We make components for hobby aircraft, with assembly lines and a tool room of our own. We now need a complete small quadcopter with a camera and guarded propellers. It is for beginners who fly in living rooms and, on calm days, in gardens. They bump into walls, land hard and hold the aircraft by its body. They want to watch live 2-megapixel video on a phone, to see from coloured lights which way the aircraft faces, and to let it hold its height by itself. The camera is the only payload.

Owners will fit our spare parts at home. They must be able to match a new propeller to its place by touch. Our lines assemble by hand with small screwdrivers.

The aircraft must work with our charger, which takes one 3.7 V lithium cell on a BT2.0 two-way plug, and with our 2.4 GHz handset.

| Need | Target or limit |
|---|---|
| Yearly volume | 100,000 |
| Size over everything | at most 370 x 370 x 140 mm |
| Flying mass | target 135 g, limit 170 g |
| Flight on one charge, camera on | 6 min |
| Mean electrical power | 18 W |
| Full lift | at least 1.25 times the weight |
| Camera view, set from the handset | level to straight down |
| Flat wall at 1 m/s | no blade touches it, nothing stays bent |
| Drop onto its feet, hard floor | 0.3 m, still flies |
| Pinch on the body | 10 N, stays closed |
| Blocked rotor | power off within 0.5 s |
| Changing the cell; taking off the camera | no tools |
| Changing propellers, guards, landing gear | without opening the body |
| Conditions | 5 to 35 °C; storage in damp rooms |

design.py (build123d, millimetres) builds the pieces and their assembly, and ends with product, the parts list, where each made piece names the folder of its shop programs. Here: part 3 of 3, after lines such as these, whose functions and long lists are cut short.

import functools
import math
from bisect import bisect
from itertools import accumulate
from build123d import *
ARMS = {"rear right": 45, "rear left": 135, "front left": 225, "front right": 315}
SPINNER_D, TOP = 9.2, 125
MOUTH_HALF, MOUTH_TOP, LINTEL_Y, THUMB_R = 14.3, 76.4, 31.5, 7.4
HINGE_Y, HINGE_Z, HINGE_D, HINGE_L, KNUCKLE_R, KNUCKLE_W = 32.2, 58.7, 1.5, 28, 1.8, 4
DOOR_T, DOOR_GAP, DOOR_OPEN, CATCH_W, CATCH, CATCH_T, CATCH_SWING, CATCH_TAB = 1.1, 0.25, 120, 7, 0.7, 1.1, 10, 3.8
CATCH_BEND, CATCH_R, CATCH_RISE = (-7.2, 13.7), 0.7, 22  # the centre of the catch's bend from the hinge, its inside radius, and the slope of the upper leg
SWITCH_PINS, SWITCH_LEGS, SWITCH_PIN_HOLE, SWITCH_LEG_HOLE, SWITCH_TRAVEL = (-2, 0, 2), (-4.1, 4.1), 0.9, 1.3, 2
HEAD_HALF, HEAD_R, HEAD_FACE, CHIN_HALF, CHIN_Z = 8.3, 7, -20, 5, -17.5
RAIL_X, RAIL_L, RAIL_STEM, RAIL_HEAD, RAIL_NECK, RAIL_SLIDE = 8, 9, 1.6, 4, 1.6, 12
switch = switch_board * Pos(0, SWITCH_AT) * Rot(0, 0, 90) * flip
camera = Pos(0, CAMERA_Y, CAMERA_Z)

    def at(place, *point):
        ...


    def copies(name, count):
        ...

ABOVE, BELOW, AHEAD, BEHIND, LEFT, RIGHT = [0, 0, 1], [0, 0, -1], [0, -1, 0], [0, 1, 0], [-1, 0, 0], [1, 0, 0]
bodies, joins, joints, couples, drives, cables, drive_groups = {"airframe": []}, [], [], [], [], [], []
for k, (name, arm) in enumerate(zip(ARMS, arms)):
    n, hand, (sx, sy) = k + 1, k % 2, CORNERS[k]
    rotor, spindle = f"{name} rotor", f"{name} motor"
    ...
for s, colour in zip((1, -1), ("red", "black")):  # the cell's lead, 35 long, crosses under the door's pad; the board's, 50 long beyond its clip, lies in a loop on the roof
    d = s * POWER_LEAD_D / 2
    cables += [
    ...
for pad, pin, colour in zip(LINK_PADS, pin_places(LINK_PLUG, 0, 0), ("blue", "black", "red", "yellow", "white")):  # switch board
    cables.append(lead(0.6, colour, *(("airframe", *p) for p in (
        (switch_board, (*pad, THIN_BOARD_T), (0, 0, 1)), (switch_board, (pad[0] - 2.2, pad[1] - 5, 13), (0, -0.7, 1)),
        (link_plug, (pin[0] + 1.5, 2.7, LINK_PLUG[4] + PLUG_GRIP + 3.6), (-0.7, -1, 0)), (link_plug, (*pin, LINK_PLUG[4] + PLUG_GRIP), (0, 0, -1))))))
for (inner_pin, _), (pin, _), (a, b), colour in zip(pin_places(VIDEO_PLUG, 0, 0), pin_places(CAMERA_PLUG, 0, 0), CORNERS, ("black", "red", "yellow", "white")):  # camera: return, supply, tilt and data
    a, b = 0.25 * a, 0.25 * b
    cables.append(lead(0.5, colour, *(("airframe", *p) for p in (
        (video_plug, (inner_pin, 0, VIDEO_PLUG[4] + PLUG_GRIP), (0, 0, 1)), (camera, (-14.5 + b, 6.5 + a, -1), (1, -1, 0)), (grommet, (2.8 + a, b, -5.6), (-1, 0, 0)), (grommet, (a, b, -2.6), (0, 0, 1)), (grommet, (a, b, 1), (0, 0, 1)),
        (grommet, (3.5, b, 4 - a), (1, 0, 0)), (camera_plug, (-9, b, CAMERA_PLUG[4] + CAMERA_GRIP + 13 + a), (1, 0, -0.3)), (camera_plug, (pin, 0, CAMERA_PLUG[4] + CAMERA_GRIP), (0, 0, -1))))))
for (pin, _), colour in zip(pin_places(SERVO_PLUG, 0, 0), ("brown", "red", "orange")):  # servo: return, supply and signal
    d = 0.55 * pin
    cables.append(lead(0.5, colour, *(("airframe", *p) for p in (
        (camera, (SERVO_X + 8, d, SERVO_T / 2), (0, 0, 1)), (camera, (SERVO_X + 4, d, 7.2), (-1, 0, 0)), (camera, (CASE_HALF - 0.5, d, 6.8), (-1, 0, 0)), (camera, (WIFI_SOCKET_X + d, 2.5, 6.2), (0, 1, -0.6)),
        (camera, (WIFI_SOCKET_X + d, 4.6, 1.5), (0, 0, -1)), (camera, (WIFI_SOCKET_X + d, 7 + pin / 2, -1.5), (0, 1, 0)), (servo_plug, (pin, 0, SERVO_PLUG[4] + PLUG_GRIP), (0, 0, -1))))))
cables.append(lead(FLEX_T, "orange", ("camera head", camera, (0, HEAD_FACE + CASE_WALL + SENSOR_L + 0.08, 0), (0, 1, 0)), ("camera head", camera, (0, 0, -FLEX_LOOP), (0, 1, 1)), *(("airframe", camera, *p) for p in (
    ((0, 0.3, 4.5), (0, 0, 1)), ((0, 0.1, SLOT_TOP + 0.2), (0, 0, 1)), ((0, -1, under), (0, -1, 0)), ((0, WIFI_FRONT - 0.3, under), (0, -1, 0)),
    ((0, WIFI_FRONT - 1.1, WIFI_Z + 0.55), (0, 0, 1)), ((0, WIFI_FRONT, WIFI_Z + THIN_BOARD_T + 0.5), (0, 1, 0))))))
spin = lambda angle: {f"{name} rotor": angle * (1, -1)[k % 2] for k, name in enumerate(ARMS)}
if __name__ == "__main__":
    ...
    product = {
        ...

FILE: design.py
        "joins": [
            *joins,
            *([part, "Main board-1", "solder"] for part in ("Link socket-1", "Aerial-1")),
            *([f"{use} socket-1", "WiFi board-1", "solder"] for use in ("Video", "Servo")),
            *([part, "Switch board-1", "solder"] for part in ("Power switch body-1", "Camera socket-1")),
            *([f"{use} plug-1", f"{use} socket-1", "press"] for use in ("Link", "Battery", "Camera", "Video", "Servo")),  # all plugs hold by their contacts' springs and friction locks
            ["Battery socket-1", "Lower shell-1", "rests"],
            *([damper, "Main board-1", "snap"] for damper in copies("Board damper", 4)),
            ["Door pad-1", "Battery door-1", "glue"],
            ["Barometer frame-1", "Main board-1", "glue"],  # self-adhesive foam
            ["Barometer foam-1", "Barometer frame-1", "glue"],
            ["Hinge pin-1", "Lower shell-1", "press"],
            ["Camera back-1", "Lower shell-1", "snap"],
            ["Camera head right-1", "Tilt servo output-1", "press"],  # a push fit: the flats drive, and the case keeps the two together
        ],
        "joints": [
            *joints,
            {"name": "camera tilt", "type": "hinge", "on": "airframe", "moves": "camera head", "at": at(camera, 0, 0, 0), "axis": RIGHT, "range": [0, 90]},
            {"name": "door", "type": "hinge", "on": "airframe", "moves": "door", "at": [0, HINGE_Y, HINGE_Z], "axis": LEFT, "range": [0, DOOR_OPEN],
             "after": {"door catch": CATCH_SWING}, "holds_by": ["Battery door-1", "Lower shell-1"]},
            {"name": "power switch", "type": "slide", "on": "airframe", "moves": "switch", "at": at(switch, 0, 0, 4), "axis": BEHIND, "range": [0, SWITCH_TRAVEL],
             "holds_by": ["Power switch lever-1", "Power switch body-1"]},
        ],
        "limbs": [{"name": "door catch", "of": "Battery door-1", "at": at(Pos(0, HINGE_Y, HINGE_Z + CATCH_R + CATCH_T / 2), 0, *CATCH_BEND), "axis": LEFT, "range": [0, CATCH_SWING],
                   "box": [[-CATCH_W / 2 - 0.3, CATCH_BEND[0] + 0.1, CATCH_BEND[1]], [CATCH_W / 2 + 0.3, 7, MOUTH_TOP - HINGE_Z + 1]]}],
        "stops": [{"joint": "door", "at": DOOR_OPEN, "between": ["Battery door-1", "Lower shell-1"]}],
        "couples": couples,
        "drives": [*drives, {"joint": "camera tilt", "by": ["Tilt servo case-1", "Tilt servo output-1"], "rated": 0.01, "peak": 0.03, "speed": 60}],
        "tools": [{"on": "Lens module-1", "at": at(camera, 0, HEAD_FACE, 0), "payload_kg": 0}],
        "cables": cables,
        "order": [
            {"put": ["Lower shell-1"]},
            {"put": [*copies("Rear light lens", 2), *copies("Front light lens", 2)], "from": ABOVE, "travel": 25},
            {"put": copies("Light board", 4), "from": ABOVE, "travel": 20},
            {"put": copies("Light screw", 4), "from": ABOVE, "travel": 20},
            {"group": "switch board", "steps": [{"put": ["Switch board-1"]}, {"put": ["Power switch body-1", "Power switch lever-1"], "from": BELOW, "travel": 6}, {"put": ["Camera socket-1"], "from": BELOW, "travel": 6}]},
            {"put": ["@switch board"], "from": ABOVE, "travel": 45},
            {"put": copies("Switch board screw", 2), "from": ABOVE, "travel": 35},
            *drive_groups,
            *({"put": [f"@{name} drive"], "from": ABOVE, "travel": 25} for name in ARMS),
            {"group": "main board", "steps": [
                {"put": ["Main board-1"]}, {"put": [*copies("Motor socket", 4), *copies("Light socket", 4), "Link socket-1", "Aerial-1"], "from": ABOVE, "travel": 6},
                {"put": copies("Board damper", 4), "from": ABOVE, "travel": 6},
                *({"put": [f"Barometer {layer}-1"], "from": ABOVE, "travel": 6} for layer in ("frame", "foam"))]},
            {"put": ["@main board"], "from": ABOVE, "travel": 35},
            {"put": copies("Board screw", 4), "from": ABOVE, "travel": 30},
            {"put": [*copies("Motor plug", 4), *copies("Light plug", 4), "Link plug-1"], "from": ABOVE, "travel": 25},
            {"put": ["Upper shell-1"], "from": ABOVE, "travel": 40},
            {"put": copies("Shell screw", 8), "from": BELOW, "travel": 40},
            {"put": copies("Guard", 4), "from": ABOVE, "travel": 25},
            {"put": copies("Guard screw", 4), "from": ABOVE, "travel": 25},
            {"put": [*copies("Propeller A", 2), *copies("Propeller B", 2)], "from": ABOVE, "travel": 15},
            {"put": copies("Propeller screw", 4), "from": ABOVE, "travel": 15},
            {"put": copies("Spinner", 4), "from": ABOVE, "travel": 10},
            {"group": "camera head", "steps": [
                {"put": ["Camera head right-1"]}, {"put": ["Lens module-1"], "from": LEFT, "travel": 10}, {"put": ["Camera head left-1"], "from": LEFT, "travel": 10},
                {"put": ["Head screw-1"], "from": LEFT, "travel": 18}, {"put": ["Tilt servo case-1", "Tilt servo output-1"], "from": RIGHT, "travel": 8}]},
            {"group": "video board", "steps": [
                {"put": ["WiFi board-1"]}, *({"put": [f"Video {part}-1", f"Servo {part}-1"], "from": BELOW, "travel": 8} for part in ("socket", "plug"))]},
            {"group": "camera", "steps": [  # head, board and lead are plugged together on the bench, and go in as one
                {"put": ["Camera back-1"]}, {"put": ["@camera head", "@video board", "Camera grommet-1"], "from": AHEAD, "travel": 25},
                {"put": ["Camera front-1"], "from": AHEAD, "travel": 25}, {"put": copies("Camera screw", 2), "from": AHEAD, "travel": 20}]},
            {"put": ["@camera"], "path": [[0, RAIL_SLIDE, 0], [0, 0, -15]]},
            {"put": ["Camera plug-1"], "from": BELOW, "travel": 15},
            {"put": copies("Skid", 2), "from": BELOW, "travel": 20},
            {"put": ["Skid screw-1", "Skid screw-2"], "from": BEHIND, "travel": 12},
            {"put": ["Skid screw-3", "Skid screw-4"], "from": AHEAD, "travel": 12},
            {"put": ["Battery-1"], "from": BEHIND, "travel": 60},
            {"group": "battery plugs", "steps": [{"put": ["Battery socket-1"]}, {"put": ["Battery plug-1"], "from": BEHIND, "travel": 8}]},
            {"put": ["@battery plugs"], "from": BEHIND, "travel": 30},
            {"group": "door", "steps": [{"put": ["Battery door-1"]}, {"put": ["Door pad-1"], "from": AHEAD, "travel": 8}]},
            {"put": ["@door"], "from": BEHIND, "travel": 15},
            {"put": ["Hinge pin-1"], "from": RIGHT, "travel": 32},
        ],
        "show": [
            {"light": True, "seconds": 0.5},
            {"move": spin(720), "seconds": 1.5},
            {"move": {**spin(2880), "camera tilt": 90}, "seconds": 2, "steady": True},
            {"move": {**spin(5040), "camera tilt": 0}, "seconds": 2, "steady": True},
        ],
        "spec": {"size": [330, 330, TOP], "grams": 135, "volts": 3.7, "watts": 18, "run_hours": 0.1},
    }
